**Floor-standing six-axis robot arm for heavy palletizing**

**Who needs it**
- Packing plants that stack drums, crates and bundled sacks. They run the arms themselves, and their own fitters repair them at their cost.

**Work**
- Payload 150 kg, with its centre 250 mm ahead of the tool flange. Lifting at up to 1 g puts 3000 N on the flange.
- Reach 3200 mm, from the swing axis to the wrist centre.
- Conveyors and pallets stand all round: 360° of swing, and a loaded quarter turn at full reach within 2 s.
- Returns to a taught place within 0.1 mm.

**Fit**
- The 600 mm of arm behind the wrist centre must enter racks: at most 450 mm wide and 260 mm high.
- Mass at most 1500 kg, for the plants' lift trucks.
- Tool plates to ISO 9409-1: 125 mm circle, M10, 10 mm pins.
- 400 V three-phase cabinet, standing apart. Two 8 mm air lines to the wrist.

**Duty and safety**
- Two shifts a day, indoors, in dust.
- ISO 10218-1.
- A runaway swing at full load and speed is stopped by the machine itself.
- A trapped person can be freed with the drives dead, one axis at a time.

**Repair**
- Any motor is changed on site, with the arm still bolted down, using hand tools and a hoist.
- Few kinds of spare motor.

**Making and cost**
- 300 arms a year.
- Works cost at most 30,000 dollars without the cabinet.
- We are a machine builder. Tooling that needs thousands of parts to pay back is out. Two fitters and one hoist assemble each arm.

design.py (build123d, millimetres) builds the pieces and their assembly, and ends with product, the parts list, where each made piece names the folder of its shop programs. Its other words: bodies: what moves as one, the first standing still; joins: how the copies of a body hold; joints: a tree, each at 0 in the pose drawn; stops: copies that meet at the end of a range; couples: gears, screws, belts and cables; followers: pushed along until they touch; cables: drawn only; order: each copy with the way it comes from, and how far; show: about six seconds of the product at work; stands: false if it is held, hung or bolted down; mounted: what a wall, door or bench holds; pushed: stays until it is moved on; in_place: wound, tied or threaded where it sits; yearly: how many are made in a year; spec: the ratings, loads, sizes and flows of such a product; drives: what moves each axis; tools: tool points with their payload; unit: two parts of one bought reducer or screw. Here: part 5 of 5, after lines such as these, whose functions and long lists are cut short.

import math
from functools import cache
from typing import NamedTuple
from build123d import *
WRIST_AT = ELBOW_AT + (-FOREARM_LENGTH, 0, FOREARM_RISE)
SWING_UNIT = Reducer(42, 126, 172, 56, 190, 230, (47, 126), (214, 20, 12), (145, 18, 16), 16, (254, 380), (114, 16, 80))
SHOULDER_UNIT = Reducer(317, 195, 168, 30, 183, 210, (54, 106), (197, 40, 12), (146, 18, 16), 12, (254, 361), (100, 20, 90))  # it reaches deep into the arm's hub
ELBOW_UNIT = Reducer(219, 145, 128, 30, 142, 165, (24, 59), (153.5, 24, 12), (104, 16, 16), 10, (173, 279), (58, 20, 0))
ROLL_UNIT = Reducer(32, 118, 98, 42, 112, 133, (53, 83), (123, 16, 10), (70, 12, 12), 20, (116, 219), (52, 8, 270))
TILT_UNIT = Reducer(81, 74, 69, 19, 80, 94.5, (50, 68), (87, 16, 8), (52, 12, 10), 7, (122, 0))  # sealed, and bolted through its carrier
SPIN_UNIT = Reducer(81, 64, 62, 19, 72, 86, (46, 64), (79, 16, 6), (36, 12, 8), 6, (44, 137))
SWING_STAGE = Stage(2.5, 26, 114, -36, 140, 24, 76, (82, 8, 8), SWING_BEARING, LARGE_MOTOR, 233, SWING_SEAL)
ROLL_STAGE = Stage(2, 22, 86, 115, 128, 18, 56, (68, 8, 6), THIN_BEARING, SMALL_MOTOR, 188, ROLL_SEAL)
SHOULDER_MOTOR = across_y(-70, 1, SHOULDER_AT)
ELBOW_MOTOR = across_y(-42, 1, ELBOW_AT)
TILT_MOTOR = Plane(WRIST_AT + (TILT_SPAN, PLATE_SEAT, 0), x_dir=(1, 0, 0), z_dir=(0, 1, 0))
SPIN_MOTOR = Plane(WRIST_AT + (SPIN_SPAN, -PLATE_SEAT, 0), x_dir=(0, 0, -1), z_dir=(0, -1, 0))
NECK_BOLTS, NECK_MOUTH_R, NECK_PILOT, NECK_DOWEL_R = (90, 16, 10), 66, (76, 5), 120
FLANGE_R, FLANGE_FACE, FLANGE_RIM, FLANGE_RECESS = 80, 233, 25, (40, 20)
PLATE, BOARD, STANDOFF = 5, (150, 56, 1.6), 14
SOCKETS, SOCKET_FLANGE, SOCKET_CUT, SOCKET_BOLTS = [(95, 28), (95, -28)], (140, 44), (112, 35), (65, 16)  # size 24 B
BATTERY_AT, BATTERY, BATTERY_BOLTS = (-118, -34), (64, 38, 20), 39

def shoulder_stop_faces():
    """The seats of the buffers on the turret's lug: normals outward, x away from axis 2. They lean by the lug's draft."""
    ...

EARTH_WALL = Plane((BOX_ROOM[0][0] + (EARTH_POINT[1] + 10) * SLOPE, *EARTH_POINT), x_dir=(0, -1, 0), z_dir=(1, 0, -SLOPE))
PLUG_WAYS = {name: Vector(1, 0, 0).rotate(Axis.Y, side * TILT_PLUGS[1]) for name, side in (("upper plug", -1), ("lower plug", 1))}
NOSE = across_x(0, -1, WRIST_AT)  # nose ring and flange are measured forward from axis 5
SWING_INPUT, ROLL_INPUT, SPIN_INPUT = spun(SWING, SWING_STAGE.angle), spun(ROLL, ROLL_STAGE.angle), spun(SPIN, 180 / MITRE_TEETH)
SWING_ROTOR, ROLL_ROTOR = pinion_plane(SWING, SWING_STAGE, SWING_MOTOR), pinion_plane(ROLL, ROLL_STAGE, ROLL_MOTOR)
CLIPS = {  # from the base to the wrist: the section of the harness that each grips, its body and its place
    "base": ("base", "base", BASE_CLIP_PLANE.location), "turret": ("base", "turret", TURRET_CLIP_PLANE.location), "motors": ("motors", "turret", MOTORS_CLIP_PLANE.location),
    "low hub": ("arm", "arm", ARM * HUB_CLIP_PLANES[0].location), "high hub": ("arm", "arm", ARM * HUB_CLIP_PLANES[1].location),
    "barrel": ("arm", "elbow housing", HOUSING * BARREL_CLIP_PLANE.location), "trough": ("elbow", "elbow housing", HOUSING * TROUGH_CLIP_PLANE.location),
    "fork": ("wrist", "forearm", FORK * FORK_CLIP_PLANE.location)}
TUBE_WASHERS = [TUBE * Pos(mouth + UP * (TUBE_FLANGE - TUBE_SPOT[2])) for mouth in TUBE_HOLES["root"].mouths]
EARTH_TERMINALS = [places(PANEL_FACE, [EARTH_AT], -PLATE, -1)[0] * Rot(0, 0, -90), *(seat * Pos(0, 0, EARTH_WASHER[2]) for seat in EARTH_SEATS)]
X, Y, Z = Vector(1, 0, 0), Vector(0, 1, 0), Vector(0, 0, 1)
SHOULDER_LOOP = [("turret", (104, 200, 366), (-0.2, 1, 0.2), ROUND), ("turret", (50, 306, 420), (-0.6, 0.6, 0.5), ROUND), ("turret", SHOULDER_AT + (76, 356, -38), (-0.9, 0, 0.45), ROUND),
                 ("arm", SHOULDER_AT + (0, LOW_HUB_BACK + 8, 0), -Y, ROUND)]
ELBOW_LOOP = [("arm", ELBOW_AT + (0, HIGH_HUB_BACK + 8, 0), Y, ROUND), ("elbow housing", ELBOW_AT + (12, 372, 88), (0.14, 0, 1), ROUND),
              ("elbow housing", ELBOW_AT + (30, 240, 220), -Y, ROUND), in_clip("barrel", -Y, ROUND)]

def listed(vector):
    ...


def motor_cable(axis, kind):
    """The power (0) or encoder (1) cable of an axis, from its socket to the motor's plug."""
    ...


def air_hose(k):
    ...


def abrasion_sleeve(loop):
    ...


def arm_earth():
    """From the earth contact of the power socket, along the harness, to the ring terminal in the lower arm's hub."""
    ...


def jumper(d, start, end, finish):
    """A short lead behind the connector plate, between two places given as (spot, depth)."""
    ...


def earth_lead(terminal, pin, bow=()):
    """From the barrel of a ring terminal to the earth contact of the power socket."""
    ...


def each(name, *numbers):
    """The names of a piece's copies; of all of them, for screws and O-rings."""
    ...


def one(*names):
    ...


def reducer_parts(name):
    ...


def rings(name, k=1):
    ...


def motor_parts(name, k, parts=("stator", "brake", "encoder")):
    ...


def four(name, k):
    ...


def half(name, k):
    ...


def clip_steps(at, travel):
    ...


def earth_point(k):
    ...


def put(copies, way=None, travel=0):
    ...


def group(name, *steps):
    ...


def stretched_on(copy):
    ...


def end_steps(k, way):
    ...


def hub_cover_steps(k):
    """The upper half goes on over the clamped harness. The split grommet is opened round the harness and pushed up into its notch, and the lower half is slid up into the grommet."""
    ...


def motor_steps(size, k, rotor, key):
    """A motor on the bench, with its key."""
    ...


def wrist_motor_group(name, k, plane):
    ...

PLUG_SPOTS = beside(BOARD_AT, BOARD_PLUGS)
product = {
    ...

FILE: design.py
    "couples": [
        {"follows": "swing input", "drive": "swing", "ratio": -SWING_UNIT.ratio, "between": one("Swing reducer input", "Swing reducer carrier"), "unit": True},
        {"follows": "swing rotor", "drive": "swing input", "ratio": SWING_STAGE.gear / SWING_STAGE.pinion, "between": one("Swing pinion", "Swing gear")},
        {"follows": "shoulder rotor", "drive": "shoulder", "ratio": -SHOULDER_UNIT.ratio, "between": one("Shoulder reducer input", "Shoulder reducer case"), "unit": True},
        {"follows": "elbow rotor", "drive": "elbow", "ratio": -ELBOW_UNIT.ratio, "between": one("Elbow reducer input", "Elbow reducer carrier"), "unit": True},
        {"follows": "roll input", "drive": "roll", "ratio": ROLL_UNIT.ratio, "between": one("Roll reducer input", "Roll reducer carrier"), "unit": True},
        {"follows": "roll rotor", "drive": "roll input", "ratio": ROLL_STAGE.gear / ROLL_STAGE.pinion, "between": one("Roll pinion", "Roll gear")},
        {"follows": "tilt input", "drive": "tilt", "ratio": TILT_UNIT.ratio, "between": one("Tilt reducer input", "Tilt reducer carrier"), "unit": True},
        {"follows": "tilt rotor", "drive": "tilt input", "between": one("Small pulley", "Large pulley"), "belt": "Tilt belt-1"},
        {"follows": "spin input", "drive": "spin", "ratio": SPIN_UNIT.ratio, "between": one("Spin reducer input", "Spin reducer carrier"), "unit": True},
        {"follows": "cross shaft", "drive": "spin input", "ratio": 1, "between": each("Mitre gear", 1, 2)},
        {"follows": "spin rotor", "drive": "cross shaft", "between": each("Small pulley", 2, 3), "belt": "Spin belt-1"},
    ],
    # Rated and peak are no more than the reducer is sold for, and no more than motor and gearing give at 90%: 48 N m x 317 x 0.9 = 13.7 kN m at the shoulder, and
    #   35 N m x 219 x 0.9 = 6.9 kN m at the elbow. The drives' current limits set the peaks. Speeds are the greatest, and the controller lowers them with the load.
    # Stretched level with 150 kg whose centre lies 250 ahead of the flange, shoulder and elbow ask 13.4 and 6.3 kN m, and their motors 47 and 32 N m: all within their
    #   ratings. Their brakes hold 22.8 and 15.8 kN m; at rest the controller closes them after 10 s. With that load axis 5 asks 760 N m.
    # The level, loaded forearm tilts the tapered rollers of reducer 4 with 4.6 kN m at rest, 7.5 with 3000 N at the load's centre and 9.5 in a start at the elbow's peak,
    #   of a rating of 10.5. Those of reducer 1 bear 15.0 kN m at full reach and 24.4 at the shoulder's peak, of 27.
    "drives": [
        {"joint": joint, "by": motor_parts(size, k, ("stator", "rotor")), "rated": rated, "peak": peak, "speed": speed, "brake": True, **({"with": "tilt"} if joint == "spin" else {})}
        for joint, size, k, rated, peak, speed in (("swing", "Large", 1, 5000, 10000, 75), ("shoulder", "Long", 1, 13500, 22500, 70), ("elbow", "Large", 2, 6500, 12500, 85),
                                                   ("roll", "Small", 1, 900, 2250, 130), ("tilt", "Small", 2, 780, 1950, 130), ("spin", "Small", 3, 500, 1250, 200))],
    "tools": [{"on": "Tool flange-1", "at": listed(NOSE.offset(FLANGE_FACE).origin), "payload_kg": 150}],
    # Supply: the cabinet (400 V three-phase, 13 kVA in the mean and 32 kVA for seconds), which is left out, holds the six drives, the 24 V supply, the rescue battery, the two-channel stop circuit and the safety-rated limits: on position and speed for axes 2 and 3, and on speed for axis 1.
    #   A stop slows the axes, takes the 24 V off the brakes and, once they have closed, the torque off the drives. The arm has no stop button, contactor or fan of its own.
    # Motor rails: drives 1 and 3, 400 V, 21 A and 63 A peak, drive 2, 400 V, 26 A and 65 A peak, and drives 4 to 6, 400 V, 6 A and 18 A peak, through the power socket. "power 1" to "power 3" are
    #   4 x 6 mm2, "power 4" to "power 6" 4 x 1.5 mm2, each screened, with earth and a brake pair of 1 mm2; each ends in the keyed plug on its motor.
    # Brake rail: 24 V 6 A in the cabinet. Each brake (1 A on the large motors, 0.75 A on the small) is switched by its drive's brake output.
    # Rescue rail: 24 V 6 A from a charged 7 Ah battery in the cabinet, through the power socket to the brake board, live only while the cabinet's key switch stands at rescue and its enabling switch is held. Each button lifts
    #   one brake; the outputs join the brake pairs at the power socket through blocking diodes. A 50 V suppressor lies across each coil, so the brakes close without delay.
    # Encoder rail: 5 V 0.2 A each from the drives through the signal socket; "encoder 1" to "encoder 6" carry supply, data, the winding's thermal protector and the battery.
    # Battery rail: 3.6 V 0.3 mA from the battery box, through its diodes and fuse, to the signal socket, and on to the six encoders.
    # Earth: 6 mm2 from the power socket to the stud on the connector plate, to the screw in the base, and along the harness to the screw in the lower arm; both screws bear on
    #   serrated washers on bare iron. Turret, elbow housing and fork are earthed through their motors' leads.
    # Air: two hoses of 8 mm, from the unions in the plate to those in the fork's web, for the tool.
    # The leads are robot cable for 360 degrees of twist a metre, tied into a bundle in a woven sleeve, which is drawn only on the two outer loops
    "cables": [*(motor_cable(axis, kind) for axis in range(1, 7) for kind in (0, 1)), air_hose(0), air_hose(1), arm_earth(), abrasion_sleeve(SHOULDER_LOOP), abrasion_sleeve(ELBOW_LOOP),
               jumper(5, (PLUG_SPOTS[0], STANDOFF + BOARD[2]), ((SOCKETS[0][0] - 46, SOCKETS[0][1] + 11), 22), "red plastic"),
               jumper(7, (PLUG_SPOTS[1], STANDOFF + BOARD[2]), ((SOCKETS[0][0] - 34, SOCKETS[0][1] - 11), 22), "black rubber"),
               jumper(3, (BATTERY_AT, 0), ((SOCKETS[1][0] - 46, SOCKETS[1][1] - 11), 22), "red plastic"),
               earth_lead(EARTH_TERMINALS[0], -11, [(384, 22, 117)]), earth_lead(EARTH_TERMINALS[1], 0)],
    "order": [
        # The base stands on an open assembly stand until the harness is clamped.
        put("Base-1"), put("Swing sleeve-1", Z, 150), put("Drain plug-1", Y, 60), put("Stop block-1", Z, 80),
        *(step for k, way in ((1, Y), (2, -Y)) for step in (group(f"crush tube {k}", put(f"Crush tube-{k}"), put(f"Centring ring-{k}", way, 20)), put(f"@crush tube {k}", Z, 60))), put("Stop rod-1", Y, 320),
        group("swing drive", put(reducer_parts("Swing")), put("Swing case O-ring-1", Z, 40), put("Swing carrier O-ring-1", -Z, 40), put("Swing gear-1", Z, 40), put(each("Swing gear screw"), Z, 60),
              put(rings("Gear bearing"), Z, 40)),
        group("turret", put("Turret-1"), put("Swing seal-1", -Z, 80), put("@swing drive", -Z, 120), put(each("Swing case screw"), -Z, 200), put(each("Grease plug", 1, 2), Z, 40),
              put(each("Grease plug", 13, 14), -Y, 200), *(put(f"Buffer-{k}", face.z_dir, 60) for k, face in enumerate(shoulder_stop_faces(), 3))),
        put("@turret", Z, 250), put(each("Swing carrier screw"), -Z, 180),
        group("motor 1", *motor_steps("Large", 1, SWING_ROTOR, "Large key-1"), put("Large motor O-ring-1", -Z, 100), put("Swing pinion-1", -Z, 70), put("Large end washer-1", -Z, 40), put("Pinion screw-1", -Z, 60)),
        put("@motor 1", Z, 550), put(four("Large motor screw", 1), Z, 500),
        group("shoulder drive", put(reducer_parts("Shoulder")[:-1]), stretched_on("Shoulder case O-ring-1"), put("Shoulder carrier O-ring-1", -Y, 40)),
        group("arm", put("Lower arm-1"), put("@shoulder drive", -Y, 140), put(each("Shoulder case screw"), -Y, 150), put(each("Grease plug", 3, 4, 5, 6), Y, 200), put("Buffer-1", -X, 200), put("Buffer-2", X, 200)),
        put("@arm", Y, 350), put(each("Shoulder carrier screw"), -Y, 300),
        group("motor 2", *motor_steps("Long", 1, SHOULDER_MOTOR, "Large key-2"), put("Large motor O-ring-2", Y, 100), put("Shoulder reducer input-1", Y, 60), put("Input gear screw-1", Y, 190)),
        put("@motor 2", -Y, 400), put(four("Large motor screw", 2), -Y, 300),
        group("elbow drive", put(reducer_parts("Elbow")[:-1]), stretched_on("Elbow case O-ring-1"), put("Elbow carrier O-ring-1", Y, 40)),
        group("roll drive", put(reducer_parts("Roll")), stretched_on("Roll case O-ring-1"), put("Roll carrier O-ring-1", -X, 40), put("Roll gear-1", X, 40), put(each("Roll gear screw"), X, 50),
              put(rings("Thin bearing"), X, 40)),
        group("root ring", put("Root ring-1"), put("Roll sleeve-1", X, 130), put("Dowel-1", -X, 30), put("Grease plug-15", -Z, 30)),
        group("motor 3", *motor_steps("Large", 2, ELBOW_MOTOR, "Large key-3"), put("Large motor O-ring-3", Y, 100), put("Elbow reducer input-1", Y, 60), put("Input gear screw-2", Y, 170)),
        group("motor 4", *motor_steps("Small", 1, ROLL_ROTOR, "Small key-1"), put("Small motor O-ring-1", -X, 80), put("Roll pinion-1", -X, 60), *end_steps(1, -X)),
        group("elbow", put("Elbow housing-1"), put("Keel gasket-1", Z, 220), put("Keel cover-1", Z, 220), put(each("Keel screw"), Z, 220),
              put("@elbow drive", Y, 220), put(each("Elbow case screw"), Y, 100), put("Roll seal-1", -X, 120), put("@roll drive", -X, 120), put(each("Roll case screw"), -X, 120),
              put("@root ring", -X, 250), put(each("Roll carrier screw"), -X, 70), put(each("Grease plug", 7, 8), -Y, 130), put(each("Grease plug", 9, 10), X, 30),
              put("@motor 3", -Y, 340), put(four("Large motor screw", 3), -Y, 300), put("@motor 4", X, 550), put(each("Roll motor screw"), X, 500)),
        put("@elbow", -Y, 500), put(each("Elbow carrier screw"), Y, 180),
        group("bevel shaft", put("Bevel shaft-1"), put("Small key-8", SPIN_INPUT.x_dir, 30), put(rings("Bevel bearing"), X, 60), put("Shim-2", X, 50),
              put("Small key-9", SPIN_INPUT.x_dir, 30), put("Mitre gear-2", X, 50), *end_steps(7, X)),
        group("spin drive", put(reducer_parts("Spin")), put("Spin case O-ring-1", X, 30), put("Spin carrier O-ring-1", -X, 30), put("@bevel shaft", X, 70), put("Draw screw-2", -X, 40)),
        group("nose ring", put("Nose ring-1"), put("Flange seal-1", -X, 30)),
        group("tilt body", put("Tilt body-1"), put(rings("Thin bearing", 2), -Y, 40), put("Tilt seal-1", -Y, 30), *(put(f"Grease plug-{k}", way, 70) for k, way in enumerate(PLUG_WAYS.values(), 11)),
              put("@spin drive", -X, 160), put(each("Spin case screw"), -X, 90), put("@nose ring", -X, 70), put(each("Nose screw"), -X, 90), put("Tool flange-1", -X, 50), put(each("Flange screw"), -X, 70), put("Grease plug-16", -X, 40)),
        group("pulley shaft", put("Pulley shaft-1"), put(each("Small key", 4, 5), X, 30)),
        group("tilt drive", put(reducer_parts("Tilt")), put("Tilt carrier O-ring-1", -Y, 30), put("@pulley shaft", Y, 70), put("Draw screw-1", -Y, 40)),
        group("cross shaft", put("Cross shaft-1"), put(rings("Cross bearing"), Y, 60), put("Shim-1", Y, 50), put("Small key-6", X, 30), put("Mitre gear-1", Y, 50), *end_steps(6, Y)),
        group("trunnion", put("Trunnion-1"), put("Cross shaft seal-1", -Y, 40), put("@cross shaft", Y, 150),
              put(rings("Cross bearing", 2), -Y, 70), put("Small key-7", X, 80)),
        wrist_motor_group("motor 5", 2, TILT_MOTOR), wrist_motor_group("motor 6", 3, SPIN_MOTOR),
        group("tube", put("Forearm tube-1"), put("Dowel-2", -X, 30)),
        group("forearm", put("Wrist fork-1"), put(each("Air fitting", 3, 4), -X, 300), put("@tilt body", -X, 220), put("@tilt drive", Y, 100),
              put("@trunnion", -Y, 170), put(each("Trunnion screw"), -Y, 70),  # the trunnion centres the tilt body before the reducer is bolted
              put(each("Tilt carrier screw"), Y, 120), put(each("Tilt case screw"), Y, 70), put("Large pulley-1", Y, 50), *end_steps(4, Y), put("Small pulley-3", -Y, 60), *end_steps(5, -Y),
              put("@tube", X, 30), put(each("Neck washer", *range(1, NECK_BOLTS[1] + 1)), X, 580), put(each("Neck screw"), X, 580)),
        put("@forearm", -X, 40),
        *({"put": [f"Tube {part}-{k}"], "path": [[-70, 0, 0], [0, round(place.position.Y), round(place.position.Z - WRIST_AT.Z)]]}
          for k, place in enumerate(TUBE_WASHERS, 1) for part in ("washer", "screw")),
        # The harness is drawn in, and only then are its eight clips closed round it. The slit bush is laid round the wrist's leads and pushed home behind the roll sleeve.
        # The hoses are pushed into the fork's unions through the motors' windows. The wrist motors are plugged through the hatch.
        put("Lead bush-1", X, 30), *(step for at in CLIPS for step in clip_steps(at, 120 if at == "base" else 220)), *(put(copy, Y, 180) for copy in earth_point(2)),
        put("@motor 5", Y, 260), put("@motor 6", -Y, 260),
        {"put": one("Tilt belt", "Spin belt"), "in_place": "wound"},  # each endless belt goes on together with its driven pulley, with the motor slid forward
        put(four("Slot washer", 1), Y, 60), put(four("Motor plate screw", 1), Y, 90), put(four("Slot washer", 2), -Y, 60), put(four("Motor plate screw", 2), -Y, 90),
        put("Hatch gasket-1", -Z, 50), put("Hatch cover-1", -Z, 50), put(each("Hatch screw"), -Z, 60),
        *hub_cover_steps(1), *hub_cover_steps(2),
        *(step for k, way in ((1, Y), (2, -Y)) for step in (put(f"Cover gasket-{k}", way, 50), put(f"Side cover-{k}", way, 50), put(half("Side cover screw", k), way, 70))),
        group("connector plate", put("Connector plate-1"), put([*four("Standoff", 1), "Earth stud-1"], X, 30), put("Earth terminal-1", -X, 30), put("Earth nut-1", -X, 30),
              put("Brake board-1", -X, 30), put(each("Board screw"), -X, 30), put(one("Power socket", "Signal socket", "Battery box"), X, 60), put(each("Socket screw") + each("Battery screw"), X, 50),
              put(each("Air fitting", 1, 2), X, 60), put(each("Air nut", 1, 2), -X, 40), put("Keypad-1", X, 20), put("Button guard-1", X, 20), put(each("Guard screw"), X, 30)),
        *(put(copy, EARTH_WALL.z_dir, 220) for copy in earth_point(1)), put("Plate gasket-1", X, 30), put("@connector plate", X, 50), put(each("Plate screw"), X, 50),
    ],
    "show": [
        {"move": {"swing": -45, "shoulder": 32, "elbow": -6, "tilt": 64}, "seconds": 1.4},
        {"move": {"shoulder": 0, "elbow": -12, "tilt": 102}, "seconds": 0.9},
        {"move": {"swing": 60, "spin": 180}, "seconds": 1.5},
        {"move": {"shoulder": 28, "elbow": -28, "roll": 90, "tilt": -45}, "seconds": 1.2},
        {"move": {"swing": 0, "shoulder": 0, "elbow": 0, "roll": 0, "tilt": 0, "spin": 0}, "seconds": 1.4},
    ],
    "stands": False,
    "mounted": ["Base-1"],
    "spec": {"grams": 1300000, "volts": 400, "loads": [{"on": "Tool flange-1", "newtons": 3000, "way": [0, 0, -1]}],  # the payload, speeding up at 1 g
             "mates": [["Tool flange-1", "PCD 125"]]},
}
